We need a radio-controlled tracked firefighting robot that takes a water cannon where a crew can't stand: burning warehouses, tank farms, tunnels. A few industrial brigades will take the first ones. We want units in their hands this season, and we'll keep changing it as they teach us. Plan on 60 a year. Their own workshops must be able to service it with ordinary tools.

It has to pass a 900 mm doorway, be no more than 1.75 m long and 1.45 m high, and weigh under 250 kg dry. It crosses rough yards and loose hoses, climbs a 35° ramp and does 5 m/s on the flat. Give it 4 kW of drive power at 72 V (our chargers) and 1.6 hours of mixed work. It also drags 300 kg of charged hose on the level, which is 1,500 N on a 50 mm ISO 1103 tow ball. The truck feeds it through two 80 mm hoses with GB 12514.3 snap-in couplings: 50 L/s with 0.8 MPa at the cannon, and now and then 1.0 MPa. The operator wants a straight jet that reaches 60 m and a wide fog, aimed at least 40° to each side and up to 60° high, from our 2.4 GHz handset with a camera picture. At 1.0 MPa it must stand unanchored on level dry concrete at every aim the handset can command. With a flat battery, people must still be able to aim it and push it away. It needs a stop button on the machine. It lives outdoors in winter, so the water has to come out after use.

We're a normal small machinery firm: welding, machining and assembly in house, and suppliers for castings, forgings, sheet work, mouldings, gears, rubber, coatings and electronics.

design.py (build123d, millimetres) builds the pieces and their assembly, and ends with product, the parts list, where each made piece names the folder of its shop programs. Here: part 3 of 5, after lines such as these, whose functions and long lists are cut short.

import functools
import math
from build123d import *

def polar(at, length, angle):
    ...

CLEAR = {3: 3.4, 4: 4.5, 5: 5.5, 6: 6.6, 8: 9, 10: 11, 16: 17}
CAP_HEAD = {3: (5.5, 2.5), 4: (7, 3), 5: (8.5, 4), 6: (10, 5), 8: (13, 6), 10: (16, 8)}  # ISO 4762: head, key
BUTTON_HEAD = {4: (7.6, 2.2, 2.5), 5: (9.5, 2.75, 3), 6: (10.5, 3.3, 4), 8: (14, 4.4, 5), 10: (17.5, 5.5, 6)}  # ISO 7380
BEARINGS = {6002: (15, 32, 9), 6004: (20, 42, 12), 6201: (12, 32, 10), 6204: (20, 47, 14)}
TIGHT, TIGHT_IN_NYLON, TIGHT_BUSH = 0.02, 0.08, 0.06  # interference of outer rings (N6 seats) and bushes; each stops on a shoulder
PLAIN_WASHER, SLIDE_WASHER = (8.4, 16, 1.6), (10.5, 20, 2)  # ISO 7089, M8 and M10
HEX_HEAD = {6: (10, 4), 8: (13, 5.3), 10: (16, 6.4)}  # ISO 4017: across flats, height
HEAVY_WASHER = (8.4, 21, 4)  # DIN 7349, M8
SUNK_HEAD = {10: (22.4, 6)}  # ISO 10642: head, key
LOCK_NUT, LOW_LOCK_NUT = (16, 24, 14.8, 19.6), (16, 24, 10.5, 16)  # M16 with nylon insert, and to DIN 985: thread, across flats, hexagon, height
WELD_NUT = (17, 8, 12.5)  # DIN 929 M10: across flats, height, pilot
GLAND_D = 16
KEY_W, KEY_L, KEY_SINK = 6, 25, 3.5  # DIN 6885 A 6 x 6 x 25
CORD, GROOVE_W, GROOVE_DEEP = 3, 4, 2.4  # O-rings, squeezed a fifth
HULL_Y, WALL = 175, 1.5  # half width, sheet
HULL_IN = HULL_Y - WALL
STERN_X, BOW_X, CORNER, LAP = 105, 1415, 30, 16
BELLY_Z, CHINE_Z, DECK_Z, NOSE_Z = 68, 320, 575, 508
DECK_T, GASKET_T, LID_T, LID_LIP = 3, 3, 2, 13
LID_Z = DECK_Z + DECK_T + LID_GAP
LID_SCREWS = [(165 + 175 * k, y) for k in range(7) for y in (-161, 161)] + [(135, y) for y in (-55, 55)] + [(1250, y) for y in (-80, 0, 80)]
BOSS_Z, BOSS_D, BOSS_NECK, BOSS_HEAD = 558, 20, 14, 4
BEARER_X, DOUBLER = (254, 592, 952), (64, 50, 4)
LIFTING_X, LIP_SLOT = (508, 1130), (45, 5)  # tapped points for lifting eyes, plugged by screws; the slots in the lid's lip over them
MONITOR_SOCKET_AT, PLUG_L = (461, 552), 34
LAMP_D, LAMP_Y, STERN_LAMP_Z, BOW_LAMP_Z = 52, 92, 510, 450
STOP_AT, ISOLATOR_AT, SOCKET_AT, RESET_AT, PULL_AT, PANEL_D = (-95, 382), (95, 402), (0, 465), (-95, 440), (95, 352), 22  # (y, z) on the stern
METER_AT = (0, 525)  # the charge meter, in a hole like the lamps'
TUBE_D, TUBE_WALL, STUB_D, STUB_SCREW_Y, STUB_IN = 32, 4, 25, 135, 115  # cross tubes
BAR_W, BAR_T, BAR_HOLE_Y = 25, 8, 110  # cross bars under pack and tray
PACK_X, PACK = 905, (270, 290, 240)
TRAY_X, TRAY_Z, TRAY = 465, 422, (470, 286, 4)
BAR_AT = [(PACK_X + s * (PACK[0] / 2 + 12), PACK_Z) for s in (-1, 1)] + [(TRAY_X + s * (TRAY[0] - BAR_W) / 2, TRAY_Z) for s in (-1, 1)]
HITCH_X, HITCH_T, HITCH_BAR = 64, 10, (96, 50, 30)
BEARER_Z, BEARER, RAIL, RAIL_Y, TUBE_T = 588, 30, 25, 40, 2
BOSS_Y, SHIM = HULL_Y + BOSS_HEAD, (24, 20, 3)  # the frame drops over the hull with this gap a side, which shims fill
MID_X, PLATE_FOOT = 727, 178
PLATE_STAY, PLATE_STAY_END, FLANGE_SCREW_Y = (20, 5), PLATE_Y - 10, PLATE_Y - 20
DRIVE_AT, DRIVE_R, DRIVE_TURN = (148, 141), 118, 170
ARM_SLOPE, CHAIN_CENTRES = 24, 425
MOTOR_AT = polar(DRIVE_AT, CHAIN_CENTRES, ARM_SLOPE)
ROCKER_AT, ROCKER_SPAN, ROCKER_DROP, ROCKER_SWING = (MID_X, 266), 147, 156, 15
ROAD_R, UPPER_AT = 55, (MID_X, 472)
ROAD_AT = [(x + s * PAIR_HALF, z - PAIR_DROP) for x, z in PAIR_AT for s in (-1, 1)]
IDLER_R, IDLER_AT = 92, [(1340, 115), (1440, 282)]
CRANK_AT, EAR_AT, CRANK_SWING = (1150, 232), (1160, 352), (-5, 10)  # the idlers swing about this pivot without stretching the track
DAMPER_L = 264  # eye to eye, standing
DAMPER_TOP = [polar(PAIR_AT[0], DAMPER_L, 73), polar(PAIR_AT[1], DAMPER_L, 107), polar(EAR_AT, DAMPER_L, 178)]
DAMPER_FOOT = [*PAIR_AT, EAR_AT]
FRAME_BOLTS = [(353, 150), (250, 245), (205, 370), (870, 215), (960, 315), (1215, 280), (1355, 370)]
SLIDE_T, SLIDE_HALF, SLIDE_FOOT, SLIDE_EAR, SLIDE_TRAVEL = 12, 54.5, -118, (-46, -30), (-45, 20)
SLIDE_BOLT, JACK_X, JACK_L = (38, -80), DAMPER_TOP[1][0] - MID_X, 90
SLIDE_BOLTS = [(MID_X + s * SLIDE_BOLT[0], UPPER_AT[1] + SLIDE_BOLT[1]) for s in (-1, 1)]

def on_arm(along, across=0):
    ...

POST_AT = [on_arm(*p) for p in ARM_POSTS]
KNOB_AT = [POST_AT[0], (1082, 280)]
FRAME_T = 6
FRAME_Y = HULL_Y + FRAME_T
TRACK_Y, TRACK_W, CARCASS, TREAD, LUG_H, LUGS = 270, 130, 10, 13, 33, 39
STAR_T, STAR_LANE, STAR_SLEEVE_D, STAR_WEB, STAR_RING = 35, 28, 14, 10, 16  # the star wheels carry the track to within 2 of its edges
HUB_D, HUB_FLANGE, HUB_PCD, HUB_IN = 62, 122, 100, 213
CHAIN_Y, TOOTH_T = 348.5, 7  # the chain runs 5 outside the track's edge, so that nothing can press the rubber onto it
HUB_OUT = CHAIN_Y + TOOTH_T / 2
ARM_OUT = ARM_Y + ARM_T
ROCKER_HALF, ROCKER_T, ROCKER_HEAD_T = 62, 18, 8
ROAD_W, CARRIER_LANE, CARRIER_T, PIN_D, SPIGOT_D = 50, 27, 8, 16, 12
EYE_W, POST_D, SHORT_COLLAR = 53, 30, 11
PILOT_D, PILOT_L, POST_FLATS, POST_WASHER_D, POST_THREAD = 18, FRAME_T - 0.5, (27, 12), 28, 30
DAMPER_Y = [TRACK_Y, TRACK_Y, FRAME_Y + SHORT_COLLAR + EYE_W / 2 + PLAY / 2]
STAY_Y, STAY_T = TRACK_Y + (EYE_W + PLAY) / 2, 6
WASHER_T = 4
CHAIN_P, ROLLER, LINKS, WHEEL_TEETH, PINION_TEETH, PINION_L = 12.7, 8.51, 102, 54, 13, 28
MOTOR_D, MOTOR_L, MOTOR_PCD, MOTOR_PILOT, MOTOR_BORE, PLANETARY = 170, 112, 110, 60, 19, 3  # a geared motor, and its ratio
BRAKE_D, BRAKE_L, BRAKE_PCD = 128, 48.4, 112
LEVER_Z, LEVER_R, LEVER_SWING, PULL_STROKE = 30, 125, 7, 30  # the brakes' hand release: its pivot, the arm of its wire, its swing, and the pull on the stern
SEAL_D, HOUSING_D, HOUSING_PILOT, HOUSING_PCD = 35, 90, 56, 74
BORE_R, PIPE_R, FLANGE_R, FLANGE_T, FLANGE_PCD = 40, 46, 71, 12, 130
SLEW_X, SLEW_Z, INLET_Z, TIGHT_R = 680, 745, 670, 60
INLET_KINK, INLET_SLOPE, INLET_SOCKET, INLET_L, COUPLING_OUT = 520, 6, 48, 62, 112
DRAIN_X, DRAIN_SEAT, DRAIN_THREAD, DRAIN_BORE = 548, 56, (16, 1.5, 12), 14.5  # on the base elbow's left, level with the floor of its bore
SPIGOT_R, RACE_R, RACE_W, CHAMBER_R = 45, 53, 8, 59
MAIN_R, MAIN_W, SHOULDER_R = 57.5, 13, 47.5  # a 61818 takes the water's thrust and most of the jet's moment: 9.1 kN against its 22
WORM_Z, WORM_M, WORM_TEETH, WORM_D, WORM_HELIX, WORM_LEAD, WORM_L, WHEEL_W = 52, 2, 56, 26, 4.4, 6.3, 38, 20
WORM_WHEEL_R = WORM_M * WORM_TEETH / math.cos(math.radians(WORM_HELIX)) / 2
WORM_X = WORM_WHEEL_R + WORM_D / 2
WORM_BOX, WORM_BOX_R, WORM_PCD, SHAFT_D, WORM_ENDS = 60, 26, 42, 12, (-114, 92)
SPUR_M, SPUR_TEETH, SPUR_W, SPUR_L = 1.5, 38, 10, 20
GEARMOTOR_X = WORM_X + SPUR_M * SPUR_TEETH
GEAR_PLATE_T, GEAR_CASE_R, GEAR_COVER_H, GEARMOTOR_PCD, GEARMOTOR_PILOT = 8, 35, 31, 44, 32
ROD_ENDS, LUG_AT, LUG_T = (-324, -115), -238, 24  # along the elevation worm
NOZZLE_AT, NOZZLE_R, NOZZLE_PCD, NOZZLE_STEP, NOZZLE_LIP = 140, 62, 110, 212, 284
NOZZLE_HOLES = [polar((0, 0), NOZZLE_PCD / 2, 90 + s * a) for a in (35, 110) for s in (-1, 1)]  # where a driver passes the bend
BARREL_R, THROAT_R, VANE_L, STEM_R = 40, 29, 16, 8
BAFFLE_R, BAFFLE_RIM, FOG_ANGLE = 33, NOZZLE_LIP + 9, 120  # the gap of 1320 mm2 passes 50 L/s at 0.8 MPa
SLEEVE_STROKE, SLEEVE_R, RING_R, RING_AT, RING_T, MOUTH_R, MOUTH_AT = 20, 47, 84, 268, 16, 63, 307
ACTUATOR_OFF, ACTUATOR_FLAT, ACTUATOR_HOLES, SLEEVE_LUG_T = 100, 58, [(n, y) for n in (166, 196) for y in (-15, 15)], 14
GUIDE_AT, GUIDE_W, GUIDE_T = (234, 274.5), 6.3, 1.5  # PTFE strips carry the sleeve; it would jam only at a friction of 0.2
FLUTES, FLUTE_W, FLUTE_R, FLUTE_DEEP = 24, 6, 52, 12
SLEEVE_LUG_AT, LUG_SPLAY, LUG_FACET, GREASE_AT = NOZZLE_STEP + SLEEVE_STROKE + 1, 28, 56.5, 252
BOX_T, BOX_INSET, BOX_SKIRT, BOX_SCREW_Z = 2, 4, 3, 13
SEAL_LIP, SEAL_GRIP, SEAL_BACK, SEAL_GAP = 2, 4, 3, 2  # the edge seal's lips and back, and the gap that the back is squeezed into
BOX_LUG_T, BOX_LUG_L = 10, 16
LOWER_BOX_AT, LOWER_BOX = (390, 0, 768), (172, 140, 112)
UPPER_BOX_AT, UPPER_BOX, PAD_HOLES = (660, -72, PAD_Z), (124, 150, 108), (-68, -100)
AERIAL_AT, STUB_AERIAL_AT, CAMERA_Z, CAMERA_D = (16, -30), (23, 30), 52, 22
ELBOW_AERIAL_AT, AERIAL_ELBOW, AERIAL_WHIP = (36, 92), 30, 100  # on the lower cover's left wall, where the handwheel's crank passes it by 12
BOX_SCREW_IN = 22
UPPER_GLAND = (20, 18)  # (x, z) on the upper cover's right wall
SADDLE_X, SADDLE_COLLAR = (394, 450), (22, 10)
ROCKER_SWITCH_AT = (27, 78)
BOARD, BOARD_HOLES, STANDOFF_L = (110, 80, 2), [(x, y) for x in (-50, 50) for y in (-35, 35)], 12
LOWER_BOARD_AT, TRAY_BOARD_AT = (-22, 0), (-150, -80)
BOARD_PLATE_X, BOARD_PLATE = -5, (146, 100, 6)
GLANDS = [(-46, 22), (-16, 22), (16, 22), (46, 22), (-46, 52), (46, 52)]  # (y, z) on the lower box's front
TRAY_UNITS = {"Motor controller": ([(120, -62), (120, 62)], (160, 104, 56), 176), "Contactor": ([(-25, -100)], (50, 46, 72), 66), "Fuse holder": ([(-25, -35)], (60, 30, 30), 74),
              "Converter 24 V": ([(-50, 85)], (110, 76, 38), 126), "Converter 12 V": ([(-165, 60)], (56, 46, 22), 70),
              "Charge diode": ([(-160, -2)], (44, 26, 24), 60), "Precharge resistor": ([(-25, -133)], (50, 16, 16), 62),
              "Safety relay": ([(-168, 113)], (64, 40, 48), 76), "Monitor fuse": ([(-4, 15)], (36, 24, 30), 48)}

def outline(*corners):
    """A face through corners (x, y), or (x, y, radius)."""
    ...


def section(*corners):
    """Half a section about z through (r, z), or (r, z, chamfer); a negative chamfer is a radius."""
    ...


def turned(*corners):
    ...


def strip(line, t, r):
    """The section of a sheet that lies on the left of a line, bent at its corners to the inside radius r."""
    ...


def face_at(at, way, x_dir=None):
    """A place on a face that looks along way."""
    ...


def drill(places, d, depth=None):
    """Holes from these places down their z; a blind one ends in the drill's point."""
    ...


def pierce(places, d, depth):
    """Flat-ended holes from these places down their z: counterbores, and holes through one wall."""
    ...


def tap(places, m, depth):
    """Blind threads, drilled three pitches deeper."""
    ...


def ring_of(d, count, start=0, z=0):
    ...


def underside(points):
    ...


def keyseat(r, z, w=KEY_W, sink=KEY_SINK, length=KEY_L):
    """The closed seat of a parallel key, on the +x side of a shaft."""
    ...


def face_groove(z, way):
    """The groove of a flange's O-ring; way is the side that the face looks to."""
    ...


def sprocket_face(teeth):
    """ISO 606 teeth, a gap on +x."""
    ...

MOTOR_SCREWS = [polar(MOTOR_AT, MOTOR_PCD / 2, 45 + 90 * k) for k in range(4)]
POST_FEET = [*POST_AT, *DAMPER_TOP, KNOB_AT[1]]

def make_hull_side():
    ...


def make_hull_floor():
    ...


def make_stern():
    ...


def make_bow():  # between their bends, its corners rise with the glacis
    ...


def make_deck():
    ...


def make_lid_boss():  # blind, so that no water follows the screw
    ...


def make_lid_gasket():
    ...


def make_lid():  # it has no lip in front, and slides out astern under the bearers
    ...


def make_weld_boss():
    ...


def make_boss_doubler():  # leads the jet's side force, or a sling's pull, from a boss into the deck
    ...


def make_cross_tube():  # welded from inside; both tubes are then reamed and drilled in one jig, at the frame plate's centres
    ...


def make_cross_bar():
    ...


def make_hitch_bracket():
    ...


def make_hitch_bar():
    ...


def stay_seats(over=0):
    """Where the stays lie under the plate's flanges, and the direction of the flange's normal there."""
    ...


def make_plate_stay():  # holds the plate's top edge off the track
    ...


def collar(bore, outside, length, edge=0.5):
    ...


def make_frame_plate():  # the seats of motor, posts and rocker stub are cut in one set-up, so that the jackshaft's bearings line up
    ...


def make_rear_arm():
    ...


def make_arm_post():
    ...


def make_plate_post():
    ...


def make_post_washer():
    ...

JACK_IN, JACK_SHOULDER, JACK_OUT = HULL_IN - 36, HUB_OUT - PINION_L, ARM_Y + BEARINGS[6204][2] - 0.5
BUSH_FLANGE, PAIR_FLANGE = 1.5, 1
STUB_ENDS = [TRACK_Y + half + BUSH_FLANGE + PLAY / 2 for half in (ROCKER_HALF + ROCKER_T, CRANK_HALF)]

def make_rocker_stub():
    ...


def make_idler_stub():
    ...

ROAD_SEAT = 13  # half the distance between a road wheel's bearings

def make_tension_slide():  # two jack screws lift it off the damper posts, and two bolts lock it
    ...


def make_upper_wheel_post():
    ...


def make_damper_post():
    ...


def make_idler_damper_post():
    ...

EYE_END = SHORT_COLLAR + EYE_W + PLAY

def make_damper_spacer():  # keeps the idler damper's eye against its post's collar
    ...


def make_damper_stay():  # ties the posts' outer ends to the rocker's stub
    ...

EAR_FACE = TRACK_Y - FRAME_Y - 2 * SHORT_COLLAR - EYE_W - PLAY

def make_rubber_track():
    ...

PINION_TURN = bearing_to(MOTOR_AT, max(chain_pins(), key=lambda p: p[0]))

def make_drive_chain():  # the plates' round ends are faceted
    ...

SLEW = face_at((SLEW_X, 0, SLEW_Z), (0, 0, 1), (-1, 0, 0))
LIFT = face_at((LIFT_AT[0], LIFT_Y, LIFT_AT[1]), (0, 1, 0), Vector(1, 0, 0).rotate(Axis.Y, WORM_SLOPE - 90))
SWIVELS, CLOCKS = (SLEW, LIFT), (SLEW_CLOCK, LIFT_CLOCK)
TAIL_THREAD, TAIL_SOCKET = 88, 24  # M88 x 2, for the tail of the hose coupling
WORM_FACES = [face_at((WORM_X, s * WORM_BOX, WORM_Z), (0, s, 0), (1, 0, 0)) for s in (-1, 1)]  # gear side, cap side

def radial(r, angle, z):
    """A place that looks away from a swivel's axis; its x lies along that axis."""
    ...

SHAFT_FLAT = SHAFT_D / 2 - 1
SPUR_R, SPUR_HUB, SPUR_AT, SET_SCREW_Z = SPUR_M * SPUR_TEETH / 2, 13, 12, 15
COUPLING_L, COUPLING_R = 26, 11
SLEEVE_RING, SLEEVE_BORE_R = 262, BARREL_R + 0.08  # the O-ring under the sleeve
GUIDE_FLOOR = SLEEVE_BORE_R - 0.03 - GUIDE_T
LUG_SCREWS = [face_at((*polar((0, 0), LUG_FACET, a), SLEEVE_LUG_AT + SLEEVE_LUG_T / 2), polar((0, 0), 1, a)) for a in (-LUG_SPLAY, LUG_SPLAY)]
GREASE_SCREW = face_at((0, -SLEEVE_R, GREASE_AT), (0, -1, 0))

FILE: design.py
def make_nozzle_body():
    r = BARREL_R - 0.2
    groove = lambda start, wide, floor: [(r, start), (floor, start), (floor, start + wide), (r, start + wide)]
    guides = [groove(start, GUIDE_W + 0.2, GUIDE_FLOOR) for start in GUIDE_AT]
    with BuildPart() as body:
        revolve(section((BORE_R + 1.55, NOZZLE_AT), (NOZZLE_R, NOZZLE_AT, 1), (NOZZLE_R, NOZZLE_STEP, 6), (r, NOZZLE_STEP), *guides[0], *groove(SLEEVE_RING - GROOVE_W / 2, GROOVE_W, SLEEVE_BORE_R - GROOVE_DEEP), *guides[1],
                        (r, NOZZLE_LIP, 1), (THROAT_R, NOZZLE_LIP, 2.5), (THROAT_R, NOZZLE_STEP), (BORE_R - 0.5, NOZZLE_AT + VANE_L), (BORE_R + 1.55, NOZZLE_AT + VANE_L)), Axis.Z)
        face_groove(NOZZLE_AT, -1)
        tap(underside([(*p, NOZZLE_AT) for p in NOZZLE_HOLES]), 6, 15)
        with Locations((ACTUATOR_FLAT, 0, NOZZLE_STEP)):
            Box(20, 80, 200, align=(Align.MIN, Align.CENTER, Align.CENTER), mode=Mode.SUBTRACT)
        tap([face_at((ACTUATOR_FLAT, y, n), (1, 0, 0)) for n, y in ACTUATOR_HOLES], 5, 10)
    return body.part


def make_straightener():
    with BuildPart() as vanes:
        Cylinder(BORE_R + 1.5, VANE_L, align=(Align.CENTER, Align.CENTER, Align.MIN))
        with BuildSketch() as ways:
            Circle(BORE_R - 1.5)
            Circle(11, mode=Mode.SUBTRACT)
            with PolarLocations(0, 3):
                Rectangle(2 * BORE_R, 3, mode=Mode.SUBTRACT)
            fillet(ways.vertices(), 3.5)
        extrude(amount=VANE_L, mode=Mode.SUBTRACT)
        drill([(0, 0)], CLEAR[8])
    return vanes.part


def make_baffle():
    start, cone = NOZZLE_AT + VANE_L, (BAFFLE_R - STEM_R) / math.tan(math.radians(FOG_ANGLE / 2))
    with BuildPart() as baffle:
        revolve(section((0, start), (STEM_R, start, 0.5), (STEM_R, BAFFLE_RIM - cone, -6), (BAFFLE_R, BAFFLE_RIM), (BAFFLE_R, BAFFLE_RIM + 4, 1), (0, BAFFLE_RIM + 4)), Axis.Z)
        tap(underside([(0, 0, start)]), 8, 18)
    return baffle.part


def make_nozzle_sleeve():  # forward it gathers the cone to a jet, drawn back it frees the fog; its bore is plain, so the water does not push it
    start, bore, front = NOZZLE_STEP + SLEEVE_STROKE, SLEEVE_BORE_R, RING_AT + RING_T
    with BuildPart() as sleeve:
        revolve(section((bore, start, 1.5), (SLEEVE_R, start, 1), (SLEEVE_R, RING_AT), (RING_R, RING_AT, 2), (RING_R, front, 2), (MOUTH_R, front), (MOUTH_R, MOUTH_AT, 2), (bore, MOUTH_AT, 1.5)), Axis.Z)
        drill(ring_of(RING_R + MOUTH_R, 8, 0, front), 12)
        with BuildSketch(Plane.XY.offset(MOUTH_AT)):
            with PolarLocations(MOUTH_R, FLUTES):
                SlotOverall(2 * (MOUTH_R - FLUTE_R), FLUTE_W)
        extrude(amount=-FLUTE_DEEP, mode=Mode.SUBTRACT)
        pierce([*LUG_SCREWS, GREASE_SCREW], 5, 20)  # M5, always on the dry side of the O-ring
    return sleeve.part


def make_sleeve_lug():  # a saddle on the sleeve, with a facet for each screw and a leg out to the actuator's rod
    facet = lambda along: polar(polar((0, 0), LUG_FACET, LUG_SPLAY), along, LUG_SPLAY + 90)
    half = [polar(facet(8), -14, LUG_SPLAY), (*facet(8), 2), (*facet(-16), 6.5), (ACTUATOR_OFF + 12, facet(-16)[1], 11)]
    with BuildPart() as lug:
        extrude(Plane.XY.offset(SLEEVE_LUG_AT) * outline(*half, *[(c[0], -c[1], *c[2:]) for c in half[::-1]]), SLEEVE_LUG_T)
        drill([(0, 0, SLEEVE_LUG_AT)], 2 * SLEEVE_R)
        pierce(LUG_SCREWS, CLEAR[5], 12)
        drill([(ACTUATOR_OFF, 0, SLEEVE_LUG_AT)], CLEAR[8])
    return lug.part


# ---------------------------------------------------------------- boxes: two nested U's of 2 mm aluminium, with an endless seal on the base's edge
def box_screws(size, y):
    return [face_at((x * (size[0] / 2 - BOX_SCREW_IN), s * y, BOX_SCREW_Z), (0, s, 0), (-s, 0, 0)) for s in (-1, 1) for x in (-1, 1)]


def box_edges(size):
    """The base's half length, half width and height."""
    return size[0] / 2 - BOX_INSET, size[1] / 2 - BOX_T - SEAL_GAP, size[2] - BOX_T - SEAL_GAP


def base_sheet(size, thicker=0, wider=0, mode=Mode.ADD):
    """Floor and end walls, grown on both faces and at the edges."""
    x, y, top = box_edges(size)
    x, floor, top = x + thicker, -thicker, top + wider
    extrude(Plane.XZ * strip([(-x, top), (-x, floor), (x, floor), (x, top)], BOX_T + 2 * thicker, max(BOX_T - thicker, 0.5)), y + wider, both=True, mode=mode)


def box_seal(size):
    _, y, top = box_edges(size)
    with BuildPart() as seal:
        base_sheet(size, SEAL_LIP, SEAL_BACK)
        fillet(seal.edges().filter_by(Axis.X).group_by(Axis.Z)[-1], SEAL_BACK)
        with Locations((0, 0, top - SEAL_GRIP)):
            Box(size[0], 2 * (y - SEAL_GRIP), size[2] + 10, align=(Align.CENTER, Align.CENTER, Align.MAX), mode=Mode.SUBTRACT)
        base_sheet(size, mode=Mode.SUBTRACT)
    return seal.part


def make_box_lug():  # stands on the floor, and reaches over the seal to the cover; its thread is blind
    floor, over, foot = BOX_T - BOX_SCREW_Z, BOX_T + SEAL_LIP + 1 - BOX_SCREW_Z, -SEAL_GAP - SEAL_GRIP - 1
    with BuildPart() as lug:
        extrude(outline((-BOX_LUG_L, floor), (foot, floor), (foot, over, 0.5), (0, over), (0, 6, 1), (-BOX_LUG_L, 6, 3)), BOX_LUG_T / 2, both=True)
        tap([face_at((0, 0, 0), (1, 0, 0))], 4, 9)
    return lug.part


def box_cover(size):
    half = size[1] / 2
    extrude(Plane.YZ * strip([(half, -BOX_SKIRT), (half, size[2]), (-half, size[2]), (-half, -BOX_SKIRT)], BOX_T, BOX_T), size[0] / 2, both=True)
    pierce(box_screws(size, half), CLEAR[4], 3)


GLAND_PLACES = [face_at((LOWER_BOX[0] / 2 - BOX_INSET, y, z), (1, 0, 0)) for y, z in GLANDS]
CAMERA_PLACE = face_at((UPPER_BOX[0] / 2 - BOX_INSET, 0, CAMERA_Z), (1, 0, 0))
SWITCH_PLACE = face_at((ROCKER_SWITCH_AT[0], -LOWER_BOX[1] / 2, ROCKER_SWITCH_AT[1]), (0, -1, 0), (1, 0, 0))
ELBOW_AERIAL_PLACE = face_at((ELBOW_AERIAL_AT[0], LOWER_BOX[1] / 2, ELBOW_AERIAL_AT[1]), (0, 1, 0), (0, 0, 1))
UPPER_GLAND_AT = face_at((UPPER_GLAND[0], -UPPER_BOX[1] / 2, UPPER_GLAND[1]), (0, -1, 0), (0, 0, 1))
UPPER_BOX_HOLES = [(SLEW_X - UPPER_BOX_AT[0], y - UPPER_BOX_AT[1]) for y in PAD_HOLES]
SADDLE_HOLES = [(x - LOWER_BOX_AT[0], 0) for x in SADDLE_X]
STANDOFF_HOLES = [(LOWER_BOARD_AT[0] + x, LOWER_BOARD_AT[1] + y) for x, y in BOARD_HOLES]
SWITCH_CUT = (22, 28.5)


def make_lower_box():
    with BuildPart() as box:
        base_sheet(LOWER_BOX)
        drill(SADDLE_HOLES, CLEAR[6])
        pierce(GLAND_PLACES, GLAND_D + 0.3, 3)
    return box.part


def make_saddle_collar():
    return collar(CLEAR[6], *SADDLE_COLLAR, 1)


def make_board_plate():  # stiffens the lower box's floor
    with BuildPart() as plate:
        with BuildSketch():
            with Locations((BOARD_PLATE_X, 0)):
                RectangleRounded(*BOARD_PLATE[:2], 5)
        extrude(amount=BOARD_PLATE[2])
        drill(SADDLE_HOLES, CLEAR[6])
        drill(STANDOFF_HOLES, 3)  # M3
    return plate.part


def make_lower_cover():
    with BuildPart() as cover:
        box_cover(LOWER_BOX)
        with Locations(SWITCH_PLACE):
            Box(*SWITCH_CUT, 6, mode=Mode.SUBTRACT)
        pierce([ELBOW_AERIAL_PLACE], CLEAR[6], 3)
    return cover.part


def make_upper_box():
    with BuildPart() as box:
        base_sheet(UPPER_BOX)
        drill(UPPER_BOX_HOLES, CLEAR[6])
        pierce([CAMERA_PLACE], CAMERA_D + 0.3, 3)
    return box.part


def make_upper_cover():
    with BuildPart() as cover:
        box_cover(UPPER_BOX)
        drill([AERIAL_AT, STUB_AERIAL_AT], CLEAR[6])
        pierce([UPPER_GLAND_AT], GLAND_D + 0.3, 3)
    return cover.part


def bare_board():
    with BuildPart() as board:
        Box(*BOARD, align=(Align.CENTER, Align.CENTER, Align.MIN))
        drill(BOARD_HOLES, 3.2)
    return board.part


def make_drive_board():
    return bare_board()


def make_monitor_board():
    return bare_board()


# ---------------------------------------------------------------- standard parts and units, to their outside sizes
def hexagon(across, z0, z1, mode=Mode.ADD):
    with BuildSketch(Plane.XY.offset(z0)) as flats:
        RegularPolygon(across / 2, 6, major_radius=False)
    extrude(flats.sketch, z1 - z0, mode=mode)


@functools.cache
def cap_screw(m, length):
    head, key = CAP_HEAD[m]
    with BuildPart() as screw:
        revolve(section((0, -length), (m / 2, -length, 0.5), (m / 2, 0), (head / 2, 0), (head / 2, m, 0.1 * m), (0, m)), Axis.Z)
        hexagon(key, 0.45 * m, m, Mode.SUBTRACT)
    return screw.part


@functools.cache
def button_screw(m, length):
    head, high, key = BUTTON_HEAD[m]
    with BuildPart() as screw:
        revolve(section((0, -length), (m / 2, -length, 0.5), (m / 2, 0), (head / 2, 0), (head / 2, 0.15 * high), (0.45 * head, 0.4 * high), (0.35 * head, 0.75 * high), (0.62 * key + 0.1, high), (0, high)), Axis.Z)
        hexagon(key, 0.35 * high, high, Mode.SUBTRACT)
    return screw.part


def hex_bolt(m, length):
    with BuildPart() as bolt:
        revolve(section((0, -length), (m / 2, -length, 0.5), (m / 2, 0), (0, 0)), Axis.Z)
        hexagon(HEX_HEAD[m][0], 0, HEX_HEAD[m][1])
    return bolt.part


def sunk_screw(m, length):
    head, key = SUNK_HEAD[m]
    with BuildPart() as screw:
        revolve(section((0, -length), (m / 2, -length, 0.5), (m / 2, (m - head) / 2), (head / 2, 0), (0, 0)), Axis.Z)
        hexagon(key, -0.44 * m, 0, Mode.SUBTRACT)
    return screw.part


@functools.cache
def set_screw(m, length):
    with BuildPart() as screw:
        revolve(section((0, -length), (m / 2, -length, 0.6), (m / 2, 0), (0, 0)), Axis.Z)
        hexagon(m / 2, -2.3, 0, Mode.SUBTRACT)
    return screw.part


@functools.cache
def nut(m, across, high):
    with BuildPart() as part:
        hexagon(across, 0, high)
        drill([(0, 0)], m)
    return part.part

@functools.cache
def lock_nut(size=LOCK_NUT):
    m, across, hexagon_h, high = size
    with BuildPart() as part:
        revolve(section((0, 0), (0.47 * across, 0), (0.47 * across, high, 1.3), (0, high)), Axis.Z)
        hexagon(across, 0, hexagon_h)
        drill([(0, 0)], m)
    return part.part


def make_weld_nut():
    across, high, pilot = WELD_NUT
    with BuildPart() as part:
        hexagon(across, 0, high)
        Cylinder(pilot / 2, 1.2, align=(Align.CENTER, Align.CENTER, Align.MAX))
        drill([(0, 0)], 10)
    return part.part


@functools.cache
def plain_washer(size=PLAIN_WASHER):
    bore, outside, thick = size
    return turned((bore / 2, 0), (outside / 2, 0), (outside / 2, thick), (bore / 2, thick))


@functools.cache
def bearing_ring(bore, outside, width, outer):
    split = bore / 2 + 0.16 * (outside - bore)
    return turned(*[((split + 0.3, 0), (outside / 2, 0, 0.3), (outside / 2, width, 0.3), (split + 0.3, width)), ((bore / 2, 0, 0.3), (split, 0), (split, width), (bore / 2, width, 0.3))][not outer])


def flanged_bush(bore, outside, length, rim, thick):
    r = (outside + TIGHT_BUSH) / 2
    return turned((bore / 2, -length), (r, -length, 0.4), (r, 0), (rim / 2, 0), (rim / 2, thick), (bore / 2, thick))


@functools.cache
def o_ring(bore):
    with BuildPart() as ring:
        Torus((bore + CORD) / 2, CORD / 2)
    return ring.part


@functools.cache
def parallel_key(w=KEY_W, length=KEY_L):
    """It lies along z, with its floor on x = 0."""
    with BuildPart() as key:
        with BuildSketch(Plane.YZ):
            SlotOverall(length, w, rotation=90)
        extrude(amount=w)
    return key.part


def keyed_bore(d, z0, z1):
    pierce([(0, 0, z1)], d, z1 - z0)
    with Locations((0, 0, (z0 + z1) / 2)):
        Box(d / 2 + 2.8, KEY_W, z1 - z0, align=(Align.MIN, Align.CENTER, Align.CENTER), mode=Mode.SUBTRACT)


def make_pinion():
    with BuildPart() as pinion:
        extrude(sprocket_face(PINION_TEETH), -TOOTH_T)
        Cylinder(18.5, PINION_L, align=(Align.CENTER, Align.CENTER, Align.MAX))
        keyed_bore(20, -PINION_L, 0)
    return pinion.part


DRUM_R, DRUM, PLANETS = 42, (-97, -52), (-44, -28)  # the rotor's magnet drum, and the planets in their carrier


def make_drive_motor():
    r, nose = MOTOR_D / 2, WALL + FRAME_T
    fins = [p for z in range(-MOTOR_L + 14, -14, 12) for p in ((r, z), (r - 6, z), (r - 6, z + 6), (r, z + 6))]
    with BuildPart() as motor:
        revolve(section((15.2, -MOTOR_L), (r, -MOTOR_L, 3), *fins, (r, 0, 3), (MOTOR_PILOT / 2 - 0.02, 0), (MOTOR_PILOT / 2 - 0.02, nose, 0.7), (SEAL_D / 2, nose), (SEAL_D / 2, WALL), (15.2, WALL),
                        (15.2, PLANETS[1] + 1), (DRUM_R + 0.6, PLANETS[1] + 1), (DRUM_R + 0.6, DRUM[0] - 1), (15.2, DRUM[0] - 1)), Axis.Z)
        with Locations((0, r, -MOTOR_L / 2)):
            Box(56, 30, 56)  # terminal box
        pierce(ring_of(MOTOR_PCD, 4, 45), 8, 16)
        pierce(underside(ring_of(BRAKE_PCD, 3, 0, -MOTOR_L)), 6, 14)
    return motor.part


BRAKE_KEY_Z = -MOTOR_L - 15


def make_motor_rotor():
    with BuildPart() as rotor:
        revolve(section((0, -MOTOR_L - 30), (10, -MOTOR_L - 30, 1), (10, -MOTOR_L), (15, -MOTOR_L), (15, DRUM[0]), (DRUM_R, DRUM[0]), (DRUM_R, DRUM[1]), (15, DRUM[1]), (15, PLANETS[0] - 0.5), (0, PLANETS[0] - 0.5)), Axis.Z)
        keyseat(10, BRAKE_KEY_Z)
    return rotor.part


def make_planet_carrier():  # the geared motor's hollow output shaft
    with BuildPart() as carrier:
        revolve(section((0, PLANETS[0]), (DRUM_R, PLANETS[0]), (DRUM_R, PLANETS[1]), (15, PLANETS[1]), (15, -2), (0, -2)), Axis.Z)
        keyed_bore(MOTOR_BORE, -40, -2)
    return carrier.part


YOKE, LEVER_PIN_D, WIRE_D = (BRAKE_D / 2 + 3, BRAKE_D / 2 + 7, 14), 6, 2  # inside and outside radius, width


def make_brake_body():
    with BuildPart() as brake:
        revolve(section((51.5, 0), (BRAKE_D / 2, 0), (BRAKE_D / 2, 16), (62, 16), (62, 17), (BRAKE_D / 2, 17), (BRAKE_D / 2, BRAKE_L, 1.5), (17.5, BRAKE_L), (17.5, 9.4), (51.5, 9.4)), Axis.Z)
        with Locations(*[radial(BRAKE_D / 2 - 1, angle, LEVER_Z) for angle in (0, 180)]):
            add(turned((0, 0), (6, 0), (6, 3.8), (LEVER_PIN_D / 2, 3.8), (LEVER_PIN_D / 2, 9), (0, 9)))
        drill(ring_of(BRAKE_PCD, 3), 6.4)
    return brake.part


def make_brake_lever():  # a yoke on the brake's two pins, which lifts the armature off the disc
    inner, outer, wide = YOKE
    with BuildPart() as lever:
        Cylinder(outer, wide)
        with Locations((inner, 0, 0)):
            Box(LEVER_R + 8 - inner, 16, 5, align=(Align.MIN, Align.CENTER, Align.CENTER))
        drill([(0, 0)], 2 * inner)
        split(bisect_by=Plane.YZ.offset(-wide / 2))
        drill([face_at((0, 0, 0), (0, 1, 0))], LEVER_PIN_D + 0.1)
        drill([(LEVER_R, 0)], WIRE_D + 0.5)
    return lever.part


PULL_L, PULL_ROD_R, PULL_PISTON = 62, 4, (-52, -44)


def make_pull_guide():
    with BuildPart() as guide:
        add(panel_part(PANEL_D, 13, PULL_L, (15, 0), (15, 6, 1), (0, 6)))
        revolve(section((0, PULL_PISTON[0]), (7.05, PULL_PISTON[0]), (7.05, PULL_PISTON[1] + PULL_STROKE), (PULL_ROD_R + 0.05, PULL_PISTON[1] + PULL_STROKE), (PULL_ROD_R + 0.05, 6), (0, 6)), Axis.Z, mode=Mode.SUBTRACT)
        drill([(0, 0)], WIRE_D + 0.5)
    return guide.part


def make_pull_knob():
    a, b = PULL_PISTON
    return turned((0, a), (7, a), (7, b), (PULL_ROD_R, b), (PULL_ROD_R, 10), (8, 10), (8, 20), (18, 23), (18, 32, -4), (0, 32))


def make_brake_disc():
    with BuildPart() as disc:
        revolve(section((0, 0.2), (50, 0.2), (50, 9.2), (17, 9.2), (17, 28), (0, 28)), Axis.Z)
        keyed_bore(20, 0, 28)
    return disc.part


SPRING_SEATS, PISTON = (31, DAMPER_L - 44), (150, 160)


def damper_eye(z):
    with Locations(face_at((0, 0, z), (0, 1, 0))):
        Cylinder(15, 22)
        Cylinder(11, EYE_W)
        Cylinder(PIN_D / 2 + 0.02, EYE_W, mode=Mode.SUBTRACT)


def damper_body(stroke):
    low, high, seat = PISTON[0] - stroke[1], PISTON[1] - stroke[0], SPRING_SEATS[1]
    with BuildPart() as body:
        revolve(section((5.05, 112), (14, 112, 2), (14, seat), (23, seat), (23, seat + 6), (14, seat + 8), (10, DAMPER_L - 10), (0, DAMPER_L - 10), (0, high), (11.05, high), (11.05, low), (5.05, low)), Axis.Z)
        damper_eye(DAMPER_L)
    return body.part


def make_damper_rod():
    seat = SPRING_SEATS[0]
    with BuildPart() as rod:
        revolve(section((0, 10), (9, 10), (12, seat - 6), (23, seat - 4), (23, seat), (15, seat), (15, seat + 5), (5, seat + 5), (5, PISTON[0]), (11, PISTON[0]), (11, PISTON[1]), (0, PISTON[1])), Axis.Z)
        damper_eye(0)
    return rod.part


def damper_spring(wire):
    mean, turns = 19, 12
    low, high = SPRING_SEATS[0] + wire / 2, SPRING_SEATS[1] - wire / 2
    with BuildPart() as spring:
        with BuildLine():
            path = Helix((high - low) / turns, high - low, mean, (0, 0, low))
        with BuildSketch(Plane(path @ 0, z_dir=path % 0)):
            Circle(wire / 2)
        sweep(is_frenet=True)
    return spring.part


def make_tow_ball():  # ISO 1103, 50 mm
    with BuildPart() as ball:
        revolve(section((0, -62), (8, -62, 1), (8, 0), (24, 0), (24, 8), (14, 16), (14, 40), (0, 40)), Axis.Z)
        with Locations((0, 0, 56)):
            Sphere(25)
    return ball.part


def make_pack():
    with BuildPart() as pack:
        Box(*PACK, align=(Align.CENTER, Align.CENTER, Align.MIN))
        fillet(pack.edges().filter_by(Axis.Z), 10)
        Box(PACK[0] + 46, PACK[1] - 30, 4, align=(Align.CENTER, Align.CENTER, Align.MIN))
        with Locations((-100, 0, PACK[2])):
            Box(40, 130, 24, align=(Align.CENTER, Align.CENTER, Align.MIN))  # plugs
        drill([(x - PACK_X, s * BAR_HOLE_Y) for x, _ in BAR_AT[:2] for s in (-1, 1)], CLEAR[6])
    return pack.part


def tray_unit(name):
    """A cased unit with two mounting ears."""
    _, case, span = TRAY_UNITS[name]
    with BuildPart() as unit:
        Box(*case, align=(Align.CENTER, Align.CENTER, Align.MIN))
        chamfer(unit.edges().group_by(Axis.Z)[-1], 2)
        Box(span + 10, 0.6 * case[1], 3, align=(Align.CENTER, Align.CENTER, Align.MIN))
        drill([(s * span / 2, 0) for s in (-1, 1)], CLEAR[4])
    return unit.part


def block(size):
    with BuildPart() as unit:
        Box(*size, align=(Align.CENTER, Align.CENTER, Align.MIN))
        chamfer(unit.edges().group_by(Axis.Z)[-1], 1.5)
    return unit.part


def panel_part(d, thread, behind, *front):
    """A part in a panel hole: a thread, a plain body behind it, and the profile in front."""
    return turned((0, -behind), (0.44 * d, -behind), (0.44 * d, -thread), (d / 2, -thread), (d / 2, 0), *front)


def make_elbow_aerial():
    with BuildPart() as aerial:
        add(panel_part(6, 8, 11, (5.5, 0), (5.5, AERIAL_ELBOW + 6, -2), (0, AERIAL_ELBOW + 6)))
        with Locations(face_at((0, 0, AERIAL_ELBOW), (1, 0, 0))):
            add(turned((0, 0), (5, 0), (5, AERIAL_WHIP - 58), (3.5, AERIAL_WHIP - 52), (2, AERIAL_WHIP, 1), (0, AERIAL_WHIP)))
    return aerial.part


NYLON_GLAND, BRASS_GLAND = (10.2, 19, 23, 7), (9.2, 18, 21, 6)  # bore, across flats, height, thread


def cable_gland(bore, across, high, thread):  # body, seal and dome nut in one
    with BuildPart() as gland:
        revolve(section((0, -thread), (GLAND_D / 2, -thread), (GLAND_D / 2, 0), (across / 2 - 0.5, 0), (across / 2 - 0.5, high - 4), (6.5, high), (0, high)), Axis.Z)
        hexagon(across, 0, 5)
        hexagon(across, 6.5, high - 7)
        drill([(0, 0)], bore)
    return gland.part


COLLAR_END, NOSE_AT, RELEASE_STROKE = 34, 90, 18


def make_hose_coupling():  # the male half of an 80 mm snap-in coupling, GB 12514.3; the hose's claws catch behind its nose
    r, end = TAIL_THREAD / 2, GROOVE_DEEP - TAIL_SOCKET
    with BuildPart() as coupling:
        revolve(section((BORE_R, end), (r, end, 1.3), (r, -4), (r - 1.5, -4), (r - 1.5, 0), (47.5, 0), (47.5, COLLAR_END), (43, COLLAR_END), (43, NOSE_AT), (45.5, NOSE_AT), (45.5, COUPLING_OUT, 2), (BORE_R, COUPLING_OUT, 1)), Axis.Z)
    return coupling.part


def make_release_ring():  # pushed up to the nose, it lifts the claws
    a, b = COLLAR_END, NOSE_AT - RELEASE_STROKE
    with BuildPart() as ring:
        revolve(section((43.1, a), (54, a, 2), (54, a + 9, 2), (45.5, a + 9), (45.5, b, 1), (43.1, b)), Axis.Z)
    return ring.part


def make_rocker_switch():
    w, h = SWITCH_CUT
    with BuildPart() as switch:
        Box(w + 3, h + 2.5, 2.2, align=(Align.CENTER, Align.CENTER, Align.MIN))
        Box(w - 0.2, h - 0.2, 17, align=(Align.CENTER, Align.CENTER, Align.MAX))
        extrude(Plane.YZ * outline((-h / 2 - 0.5, -BOX_T), (-h / 2 + 0.2, -8), (h / 2 - 0.2, -8), (h / 2 + 0.5, -BOX_T)), 4, both=True)  # barbs
    return switch.part


def make_switch_rocker():
    with BuildPart() as rocker:
        extrude(Plane.YZ * outline((-11, 2.2), (11, 2.2), (11, 7), (0, 4.5), (-11, 4)), 8.5, both=True)
    return rocker.part


def make_standoff():
    with BuildPart() as standoff:
        hexagon(5.5, 0, STANDOFF_L)
        Cylinder(1.5, 5, align=(Align.CENTER, Align.CENTER, Align.MAX))
        pierce([(0, 0, STANDOFF_L)], 3, 7)
    return standoff.part


GEARMOTOR_L, CAN_R, TERMINAL_BOX = 142, 26, ((0, -38, -105), (46, 34, 56))


def make_gearmotor():
    with BuildPart() as motor:
        revolve(section((0, 2 - GEARMOTOR_L), (23, 2 - GEARMOTOR_L), (23, -GEARMOTOR_L), (CAN_R, -GEARMOTOR_L, 1.5), (CAN_R, -52), (28, -52, 1), (28, 0, 0.5), (GEARMOTOR_PILOT / 2 - 0.02, 0), (GEARMOTOR_PILOT / 2 - 0.02, 4), (SHAFT_D / 2 + 0.1, 4), (SHAFT_D / 2 + 0.1, -10), (0, -10)), Axis.Z)
        with Locations((0, 0, 1 - GEARMOTOR_L)):
            Cylinder(7, 2)
            with PolarLocations(0, 4):
                Box(48, 2.5, 2)  # ribs of the end cap
        with Locations(TERMINAL_BOX[0]):
            Box(*TERMINAL_BOX[1])
        pierce(ring_of(GEARMOTOR_PCD, 4, 45), 5, 10)
    return motor.part


BOOT_NECK, BOOT_R, BOOT_T, TIE = (-64, -54), CAN_R + 1, 1.5, (4.8, 1.3)
# Sections of the boot: station, reach outward, down and up, corner radii
BOOT_RINGS = [(BOOT_NECK[0], 28, 28, 28, (27, 27, 27, 27)), (-75, 37, 60, 30, (12, 20, 28, 27)), (-105, 43, 65, 32, (16, 30, 32, 27)), (-135, 37, 60, 30, (12, 20, 28, 27)), (-152, 24, 36, 24, (22, 22, 22, 22))]


def make_motor_boot():  # a soft bag over the elevation motor
    def rings(less):
        inner = less - BOOT_R - 1
        return [Plane.XY.offset(max(z, BOOT_RINGS[-1][0] + less)) * outline(*[(*p, r - less) for p, r in zip(((inner, less - down), (out - less, less - down), (out - less, up - less), (inner, up - less)), radii)])
                for z, out, down, up, radii in BOOT_RINGS]

    with BuildPart() as boot:
        loft(rings(0))
        loft(rings(BOOT_T), mode=Mode.SUBTRACT)
        add(turned((CAN_R - 0.1, BOOT_NECK[0]), (BOOT_R + 0.8, BOOT_NECK[0]), (BOOT_R, BOOT_NECK[0] + 2), (BOOT_R, BOOT_NECK[1]), (CAN_R - 0.1, BOOT_NECK[1])))  # the neck is stretched over the can
        pierce([face_at((0, -70, TERMINAL_BOX[0][2]), (0, -1, 0))], 7.5, 20)  # for the cable
    return boot.part


def cable_tie(r):
    wide, thick = TIE
    with BuildPart() as tie:
        revolve(section((r, -wide / 2), (r + thick, -wide / 2), (r + thick, wide / 2), (r, wide / 2)), Axis.Z)
        with Locations((0, -r - 3, 0)):
            Box(7, 5, wide + 2.5)
    return tie.part


def make_gearmotor_shaft():
    with BuildPart() as shaft:
        revolve(section((0, -10), (SHAFT_D / 2 - 0.015, -10), (SHAFT_D / 2 - 0.015, 32, 0.4), (0, 32)), Axis.Z)
        with Locations((SHAFT_FLAT + 2, 0, 20)):
            Box(4, SHAFT_D, 26, mode=Mode.SUBTRACT)
    return shaft.part


HAND_HUB, HAND_SCREW_Z = 13, 6


def hand_hub(length):
    """The bore and set screw of a knob or handwheel."""
    pierce(underside([(0, 0, 0)]), SHAFT_D + 0.04, length)
    pierce([face_at((HAND_HUB, 0, HAND_SCREW_Z), (1, 0, 0))], 5, HAND_HUB - 3)


def make_slew_knob():
    with BuildPart() as knob:
        revolve(section((0, 0), (HAND_HUB, 0), (HAND_HUB, 11), (25, 14), (25, 30, -5), (12, 30), (10, 28), (0, 28)), Axis.Z)
        hand_hub(23)
    return knob.part


def handwheel_crank(spin):
    """Where the crank stands on the rim so that it hangs at the bottom."""
    return polar((0, 0), 50, spin)


def make_handwheel():
    with BuildPart() as wheel:
        revolve(section((0, 0), (HAND_HUB, 0), (HAND_HUB, 30, 2), (0, 30)), Axis.Z)
        revolve(section((46, 16, -5), (60, 16, -5), (60, 44, -6), (46, 44, -6)), Axis.Z)
        with PolarLocations(0, 3, CRANK_SPOKE):
            add(extrude(section((8, 13), (50, 24), (50, 36), (8, 25)), 6, both=True, mode=Mode.PRIVATE))
        with Locations((*handwheel_crank(CRANK_SPOKE), 0)):
            add(turned((0, 40), (6, 40), (8, 50), (10.5, 84, -4), (0, 84)))
        hand_hub(26)
    return wheel.part


ACTUATOR_BLOCK, ROD_R = (150, 206), 11


def make_actuator():  # stations as on the jet, about its own rod
    a, b = ACTUATOR_BLOCK
    with BuildPart() as actuator:
        revolve(section((0, 25), (28, 25, 3), (28, a), (17, a), (17, b + 4, 2), (0, b + 4)), Axis.Z)
        with Locations((ACTUATOR_FLAT - ACTUATOR_OFF, 0, a)):
            Box(72, 52, b - a, align=(Align.MIN, Align.CENTER, Align.MIN))
        with Locations((26, 0, a)):
            Box(8, 36, 52, align=(Align.MIN, Align.CENTER, Align.MAX))  # cover of the end switches
        with Locations(face_at((0, -26, b - 10), (0, -1, 0))):
            Cylinder(3.5, 2, align=(Align.CENTER, Align.CENTER, Align.MIN))  # the rod's guide screw
        pierce([(0, 0, b + 4)], 2 * ROD_R + 0.1, 62)
        drill([face_at((0, y, n), (1, 0, 0)) for n, y in ACTUATOR_HOLES], CLEAR[5])
    return actuator.part


def make_actuator_rod():
    end = SLEEVE_LUG_AT
    with BuildPart() as rod:
        revolve(section((0, end - 62), (ROD_R, end - 62), (ROD_R, end, 0.5), (0, end)), Axis.Z)
        pierce([(0, 0, end)], 8, 18)
    return rod.part


def with_hexagon(across, z0, z1, *corners):
    with BuildPart() as part:
        revolve(section(*corners), Axis.Z)
        hexagon(across, z0, z1)
    return part.part


def make_drain_valve():
    r, length = DRAIN_THREAD[0] / 2, DRAIN_THREAD[2]
    with BuildPart() as valve:
        add(with_hexagon(22, 0, 10, (0, -length), (r, -length, 1), (r, 10), (10, 10), (10, 28, 1), (0, 28)))
        pierce([(0, 0, 28), *underside([(0, 0, -length)])], 10, 14)
    return valve.part


def split_ring(inner, outer, length, gap):
    with BuildPart() as ring:
        revolve(section((inner, 0), (outer, 0), (outer, length), (inner, length)), Axis.Z)
        Box(outer + 1, gap, 3 * length, align=(Align.MIN, Align.CENTER, Align.CENTER), mode=Mode.SUBTRACT)
    return ring.part


# ---------------------------------------------------------------- where things stand
SIDES = (-1, 1)  # right, left


def outward(side, at, y, turn=0):
    """A place on one side, y from the centre plane, that looks outward; its x points along turn."""
    return face_at((at[0], side * y, at[1]), (0, side, 0), (math.cos(math.radians(turn)), 0, math.sin(math.radians(turn))))


def inward(side, at, y, turn=0):
    return outward(side, at, y, turn) * Rot(180, 0, 0)


def lying(side, y, thick, at=(0, 0), turn=0):
    """A flat piece, drawn as in the side view, from y outward."""
    return outward(-1, at, y if side < 0 else -y - thick, turn)


def facing(side, at, half, turn=0):
    """Two places that look away from each other, half to each side of the track's middle."""
    return [inward(side, at, TRACK_Y - half, turn), outward(side, at, TRACK_Y + half, turn)]


def tugs(side, shift, off):
    """The two ends of the rear axle, off the outer faces of its plates."""
    return [inward(side, on_arm(*shift), HULL_Y - off, ARM_SLOPE), outward(side, on_arm(*shift), ARM_OUT + off, ARM_SLOPE)]


def damper_place(side, k):
    way = Vector(DAMPER_TOP[k][0] - DAMPER_FOOT[k][0], 0, DAMPER_TOP[k][1] - DAMPER_FOOT[k][1]).normalized()
    return face_at((DAMPER_FOOT[k][0], side * DAMPER_Y[k], DAMPER_FOOT[k][1]), way, way.rotate(Axis.Y, 90))


def on_stern(y, z):
    return face_at((STERN_X, y, z), (-1, 0, 0))


def behind(at, panel):
    return at * Pos(0, 0, -panel) * Rot(180, 0, 0)


def brake_lever(side):
    """On the lever's pivot; its x points astern."""
    return inward(side, MOTOR_AT, HULL_IN - MOTOR_L - LEVER_Z, 180)


def monitor_socket(side):
    return outward(side, MONITOR_SOCKET_AT, HULL_Y)


def stay_places(side, over=0):
    """On top of each plate stay; y looks outward."""
    return [face_at((x, side * FLANGE_SCREW_Y, z), Vector(1, 0, 0).rotate(Axis.Y, -up), Vector(side, 0, 0).rotate(Axis.Y, 90 - up)) for (x, z), up in stay_seats(over)]


def rocker_places(side):
    """The inner and the outer plates' backs."""
    return [face_at((MID_X, side * (TRACK_Y + v * ROCKER_HALF), ROCKER_AT[1]), (0, side * v, 0), (-side * v, 0, 0)) for v in (-1, 1)]


def worm_spin(clock):
    """How far the worm is turned so that its groove meets the wheel's nearest tooth."""
    step = 360 / WORM_TEETH
    return 180 - 360 * math.radians((clock + step / 2) % step - step / 2) * WORM_WHEEL_R / WORM_LEAD


def on_shaft(x, y, spin, way=1):
    """A place on a shaft that lies along a swivel's y; it looks along way, and its x is turned by spin about y."""
    return face_at((x, y, WORM_Z), (0, way, 0), Vector(1, 0, 0).rotate(Axis.Y, spin))


WORM_SPINS = [worm_spin(c) for c in CLOCKS]
MOTOR_SPINS = [180 - spin + 180 / SPUR_TEETH for spin in WORM_SPINS]
CRANK_SPOKE = WORM_SPINS[1] + 180
SPUR_PLACES = [at * on_shaft(x, -WORM_BOX - SPUR_AT, spin, -1) for at, *spins in zip(SWIVELS, WORM_SPINS, MOTOR_SPINS) for x, spin in zip((WORM_X, GEARMOTOR_X), spins)]
KNOB_PLACE = SLEW * on_shaft(WORM_X, WORM_ENDS[1] - 22, WORM_SPINS[0])
HANDWHEEL_PLACE = LIFT * on_shaft(WORM_X, ROD_ENDS[0] + 25, WORM_SPINS[1], -1)
COUPLING_PLACE = LIFT * on_shaft(WORM_X, (ROD_ENDS[1] + WORM_ENDS[0] - COUPLING_L) / 2, WORM_SPINS[1])
LAMP_PLACES = [on_stern(s * LAMP_Y, STERN_LAMP_Z) for s in SIDES] + [face_at((BOW_X, s * LAMP_Y, BOW_LAMP_Z), (1, 0, 0)) for s in SIDES]
STERN_PLACES = STOP_PLACE, KEY_PLACE, CHARGE_PLACE, RESET_PLACE, PULL_PLACE = [on_stern(*p) for p in (STOP_AT, ISOLATOR_AT, SOCKET_AT, RESET_AT, PULL_AT)]
METER_PLACE = on_stern(*METER_AT)
AERIAL_PLACES = [Pos(LOWER_BOX_AT) * ELBOW_AERIAL_PLACE, *[Pos(UPPER_BOX_AT) * Pos(*p, UPPER_BOX[2]) for p in (AERIAL_AT, STUB_AERIAL_AT)]]
TRAY_TOP = Pos(TRAY_X, 0, TRAY_Z + TRAY[2])
BOARD_FEET = [TRAY_TOP * Pos(TRAY_BOARD_AT), Pos(LOWER_BOX_AT) * Pos(*LOWER_BOARD_AT, BOX_T + BOARD_PLATE[2])]
UPPER_GLAND_PLACE = Pos(UPPER_BOX_AT) * UPPER_GLAND_AT
BOX_SCREWS = [Pos(at) * p for at, size in ((LOWER_BOX_AT, LOWER_BOX), (UPPER_BOX_AT, UPPER_BOX)) for p in box_screws(size, size[1] / 2)]
BOOT_PLACE = LIFT * WORM_FACES[0] * Pos(2 * SPUR_R, 0)
# The monitor's cables run in one bundle: the places of its ties, each looking along it, and where each cable lies in it
BUNDLE = [face_at(at, way, Vector(way).cross(Vector(0, 1, 0))) for at, way in (((515, -86, 702), (0.3, -0.3, -1)), ((690, -100, 652), (1, -0.1, 0)), ((885, -200, 690), (1, -0.5, 0.9)))]
BUNDLE_R, BUNDLE_PLACES = 10.3, {"radio": (0, -5.2), "motor": (-3.7, 2.9), "nozzle": (3.7, 2.9), "low": (-7.3, -2), "high": (7.3, -2)}
WHEELS_AT = [*ROAD_AT, UPPER_AT]
HUB_SCREWS = [polar(DRIVE_AT, HUB_PCD / 2, DRIVE_TURN + 90 * k) for k in range(4)]
EAR_Y = TRACK_Y - EAR_FACE
RECEIVER_PLACE = Pos(LOWER_BOX_AT) * face_at((BOX_INSET + BOX_T - LOWER_BOX[0] / 2, 0, 76), (1, 0, 0), (0, 1, 0))
RADIO_PLACE, RECEIVER, RADIO = Pos(UPPER_BOX_AT) * Pos(-28, 0, BOX_T), (54, 36, 16), (46, 84, 26)


def threads(male, d, pitch, places, length, start=0):
    """Threads that run down the z of these places."""
    places = [p if isinstance(p, Location) else Pos(p) for p in places]
    return [{"male": male, "d": d, "pitch": pitch, "from": tuple((p * Pos(0, 0, -start)).position), "to": tuple((p * Pos(0, 0, -length)).position)} for p in places]


if __name__ == "__main__":
    bush, rocker_bush, pair_bush = *[flanged_bush(STUB_D, 28, length, 35, BUSH_FLANGE) for length in (15, ROCKER_HEAD_T)], flanged_bush(PIN_D, 18, CARRIER_T, 24, PAIR_FLANGE)
    rings = {n: [bearing_ring(*size, outer) for outer in (True, False)] for n, size in {**BEARINGS, "race": (2 * SPIGOT_R, 2 * RACE_R, RACE_W), "main": (2 * SPIGOT_R, 2 * MAIN_R, MAIN_W)}.items()}
    hull_side, frame_plate, rear_arm, track, chain, rod = make_hull_side(), make_frame_plate(), make_rear_arm(), make_rubber_track(), make_drive_chain(), make_damper_rod()

    def each(piece, places):
        return [at * piece for at in places]

    def both(piece, places):
        """The copies on the right side, then those on the left."""
        return [at * piece for side in SIDES for at in places(side)]

    def swivels(piece, *places):
        return [swivel * at * piece for swivel in SWIVELS for at in places or [Location()]]

    def spigots(piece, at=Location()):
        return [swivel * Rot(0, 0, clock) * at * piece for swivel, clock in zip(SWIVELS, CLOCKS)]

    GEAR_PLATE = WORM_FACES[0] * Pos(0, 0, GEAR_PLATE_T)
    WORM_SEATS = [at * Pos(0, 0, -BEARINGS[6201][2]) for at in WORM_FACES]
    hub_seats = lambda s: [outward(s, DRIVE_AT, y) for y in (HUB_IN, HUB_OUT - BEARINGS[6204][2])]
    wheel_seats = lambda s: [at for p in WHEELS_AT for at in facing(s, p, ROAD_SEAT)]
    idler_seats = lambda s, half: [at for p in IDLER_AT for at in facing(s, p, half)]
    axle_ends = lambda s, off: [at for p in ROAD_AT for at in facing(s, p, CARRIER_LANE + CARRIER_T + off)]
    shaft_ends = lambda s, off: [inward(s, EAR_AT, EAR_Y - EYE_END - off), outward(s, MOTOR_AT, JACK_OUT + 0.5 + off), outward(s, UPPER_AT, TRACK_Y + CARRIER_LANE + off)]
    stub_ends = lambda s, off: [outward(s, p, y + off) for p, y in zip((ROCKER_AT, CRANK_AT), STUB_ENDS)]
    star_backs = lambda s, off: [inward(s, p, TRACK_Y - STAR_LANE - STAR_T - off) for p in HUB_SCREWS]
    monitor_sockets = [monitor_socket(s) for s in SIDES]
    rails = [((BEARER_X[k] + BEARER_X[k + 1]) / 2, [s * RAIL_Y for s in SIDES]) for k in (0, 1)]

    assembly = Compound(children=[
        make_hull_floor(),  # Hull floor-1
        *both(hull_side, lambda s: [lying(s, HULL_IN, WALL)]),  # Hull side
        Pos(STERN_X, 0, CHINE_Z + WALL) * make_stern(),  # Stern-1
        Location((BOW_X, 0, CHINE_Z + WALL), (0, 0, 180)) * make_bow(),  # Bow-1
        make_deck(),  # Deck-1
        *both(make_weld_boss(), lambda s: [outward(s, (x, BOSS_Z), HULL_Y) for x in BEARER_X + LIFTING_X]),  # Weld boss
        *both(make_boss_doubler(), lambda s: [lying(s, HULL_IN - DOUBLER[2], DOUBLER[2], (x, BOSS_Z)) for x in BEARER_X + LIFTING_X]),  # Boss doubler
        *both(make_plate_stay(), stay_places),  # Plate stay
        *each(make_lid_boss(), [Pos(x, y, DECK_Z + DECK_T) for x, y in LID_SCREWS]),  # Lid boss
        *each(make_cross_tube(), [outward(1, p, 0, 90) for p in (ROCKER_AT, CRANK_AT)]),  # Cross tube
        *each(make_cross_bar(), [Pos(x, 0, z) for x, z in BAR_AT]),  # Cross bar
        Pos(HITCH_X, 0, CHINE_Z - HITCH_T) * make_hitch_bracket(),  # Hitch bracket-1
        Pos(HITCH_X, 0, CHINE_Z) * make_hitch_bar(),  # Hitch bar-1
        Pos(HITCH_X, 0, CHINE_Z + HITCH_BAR[2]) * make_tow_ball(),  # Tow ball-1
        face_at((HITCH_X, 0, CHINE_Z - HITCH_T), (0, 0, -1)) * lock_nut(),  # Tow ball nut-1
        Pos(0, 0, DECK_Z + DECK_T) * make_lid_gasket(),  # Lid gasket-1
        Pos(0, 0, LID_Z) * make_lid(),  # Lid-1
        *each(button_screw(5, 10), [Pos(x, y, LID_Z + LID_T) for x, y in LID_SCREWS]),  # Lid screw
        *both(plain_washer(HEAVY_WASHER), lambda s: [outward(s, (x, BOSS_Z), BOSS_Y) for x in LIFTING_X]),  # Plug washer
        *both(button_screw(8, 16), lambda s: [outward(s, (x, BOSS_Z), BOSS_Y + HEAVY_WASHER[2]) for x in LIFTING_X]),  # Plug screw
        *each(panel_part(GLAND_D, 8, 16, (10.5, 0), (10.5, 3), (8, 3), (8, 12, 0.5), (0, 12)), monitor_sockets),  # Monitor socket
        *each(turned((8, 4), (10.5, 4, 1), (10.5, 16, 1), (9, 16), (9, 26), (7, PLUG_L), (0, PLUG_L), (0, 12), (8, 12)), monitor_sockets),  # Monitor plug
        UPPER_GLAND_PLACE * cable_gland(*NYLON_GLAND),  # Nylon gland-1
        *each(nut(GLAND_D, 22, 5), [*[behind(at, WALL) for at in monitor_sockets], behind(UPPER_GLAND_PLACE, BOX_T)]),  # Nylon gland nut

        *both(frame_plate, lambda s: [lying(s, HULL_Y, FRAME_T)]),  # Frame plate
        *both(hex_bolt(10, 20), lambda s: [outward(s, p, FRAME_Y) for p in FRAME_BOLTS]),  # Frame bolt
        *both(make_weld_nut(), lambda s: [inward(s, p, HULL_IN) for p in FRAME_BOLTS + SLIDE_BOLTS]),  # Frame nut
        *both(make_arm_post(), lambda s: [outward(s, p, FRAME_Y, 90) for p in POST_AT]),  # Arm post
        *both(make_damper_post(), lambda s: [outward(s, p, FRAME_Y, 90) for p in DAMPER_TOP[:2]]),  # Damper post
        *both(make_idler_damper_post(), lambda s: [outward(s, DAMPER_TOP[2], FRAME_Y, 90)]),  # Idler damper post
        *both(make_damper_spacer(), lambda s: [outward(s, DAMPER_TOP[2], FRAME_Y + EYE_END)]),  # Damper spacer
        *both(make_plate_post(), lambda s: [outward(s, KNOB_AT[1], FRAME_Y, 90)]),  # Plate post

        *both(make_post_washer(), lambda s: [inward(s, p, HULL_Y) for p in POST_FEET] + [outward(s, POST_AT[1], ARM_OUT)]),  # Post washer
        *both(cap_screw(10, 30), lambda s: [inward(s, p, HULL_Y - WASHER_T) for p in POST_FEET]),  # Post screw
        *both(make_tension_slide(), lambda s: [outward(s, UPPER_AT, FRAME_Y, 90 + 90 * s)]),  # Tension slide
        *both(make_upper_wheel_post(), lambda s: [outward(s, UPPER_AT, FRAME_Y + SLIDE_T, 90)]),  # Upper wheel post
        *both(sunk_screw(10, 35), lambda s: [inward(s, UPPER_AT, FRAME_Y)]),  # Upper post screw
        *both(plain_washer(SLIDE_WASHER), lambda s: [outward(s, p, FRAME_Y + SLIDE_T) for p in SLIDE_BOLTS]),  # Slide washer
        *both(hex_bolt(10, 35), lambda s: [outward(s, p, FRAME_Y + SLIDE_T + SLIDE_WASHER[2]) for p in SLIDE_BOLTS]),  # Slide bolt
        *both(set_screw(6, JACK_L), lambda s: [Pos(x, s * (FRAME_Y + SLIDE_T / 2), z + POST_FLATS[0] / 2 + JACK_L) for x, z in DAMPER_TOP[:2]]),  # Jack screw
        *both(make_damper_stay(), lambda s: [lying(s, STAY_Y, STAY_T, ROCKER_AT)]),  # Damper stay
        *both(plain_washer(), lambda s: [outward(s, p, STAY_Y + STAY_T) for p in DAMPER_TOP]),  # Stay washer
        *both(button_screw(8, 16), lambda s: [outward(s, p, STAY_Y + STAY_T + PLAIN_WASHER[2]) for p in DAMPER_TOP]),  # Stay screw
        *both(make_rocker_stub(), lambda s: [outward(s, ROCKER_AT, 0, 90)]),  # Rocker stub
        *both(make_idler_stub(), lambda s: [outward(s, CRANK_AT, 0, 90)]),  # Idler stub
        *both(cap_screw(6, 25), lambda s: [Pos(x, s * STUB_SCREW_Y, z + TUBE_D / 2) for x, z in (ROCKER_AT, CRANK_AT)]),  # Stub screw

        *both(make_drive_motor(), lambda s: [face_at((MOTOR_AT[0], s * HULL_IN, MOTOR_AT[1]), (0, s, 0), (0, 0, s))]),  # Drive motor
        *both(make_motor_rotor(), lambda s: [outward(s, MOTOR_AT, HULL_IN, PINION_TURN)]),  # Motor rotor
        *both(make_planet_carrier(), lambda s: [outward(s, MOTOR_AT, HULL_IN, PINION_TURN)]),  # Planet carrier
        *both(cap_screw(8, 20), lambda s: [outward(s, p, FRAME_Y) for p in MOTOR_SCREWS]),  # Motor screw
        *both(make_brake_body(), lambda s: [inward(s, MOTOR_AT, HULL_IN - MOTOR_L, 90 * s)]),  # Brake body
        *both(make_brake_disc(), lambda s: [inward(s, MOTOR_AT, HULL_IN - MOTOR_L, PINION_TURN)]),  # Brake disc
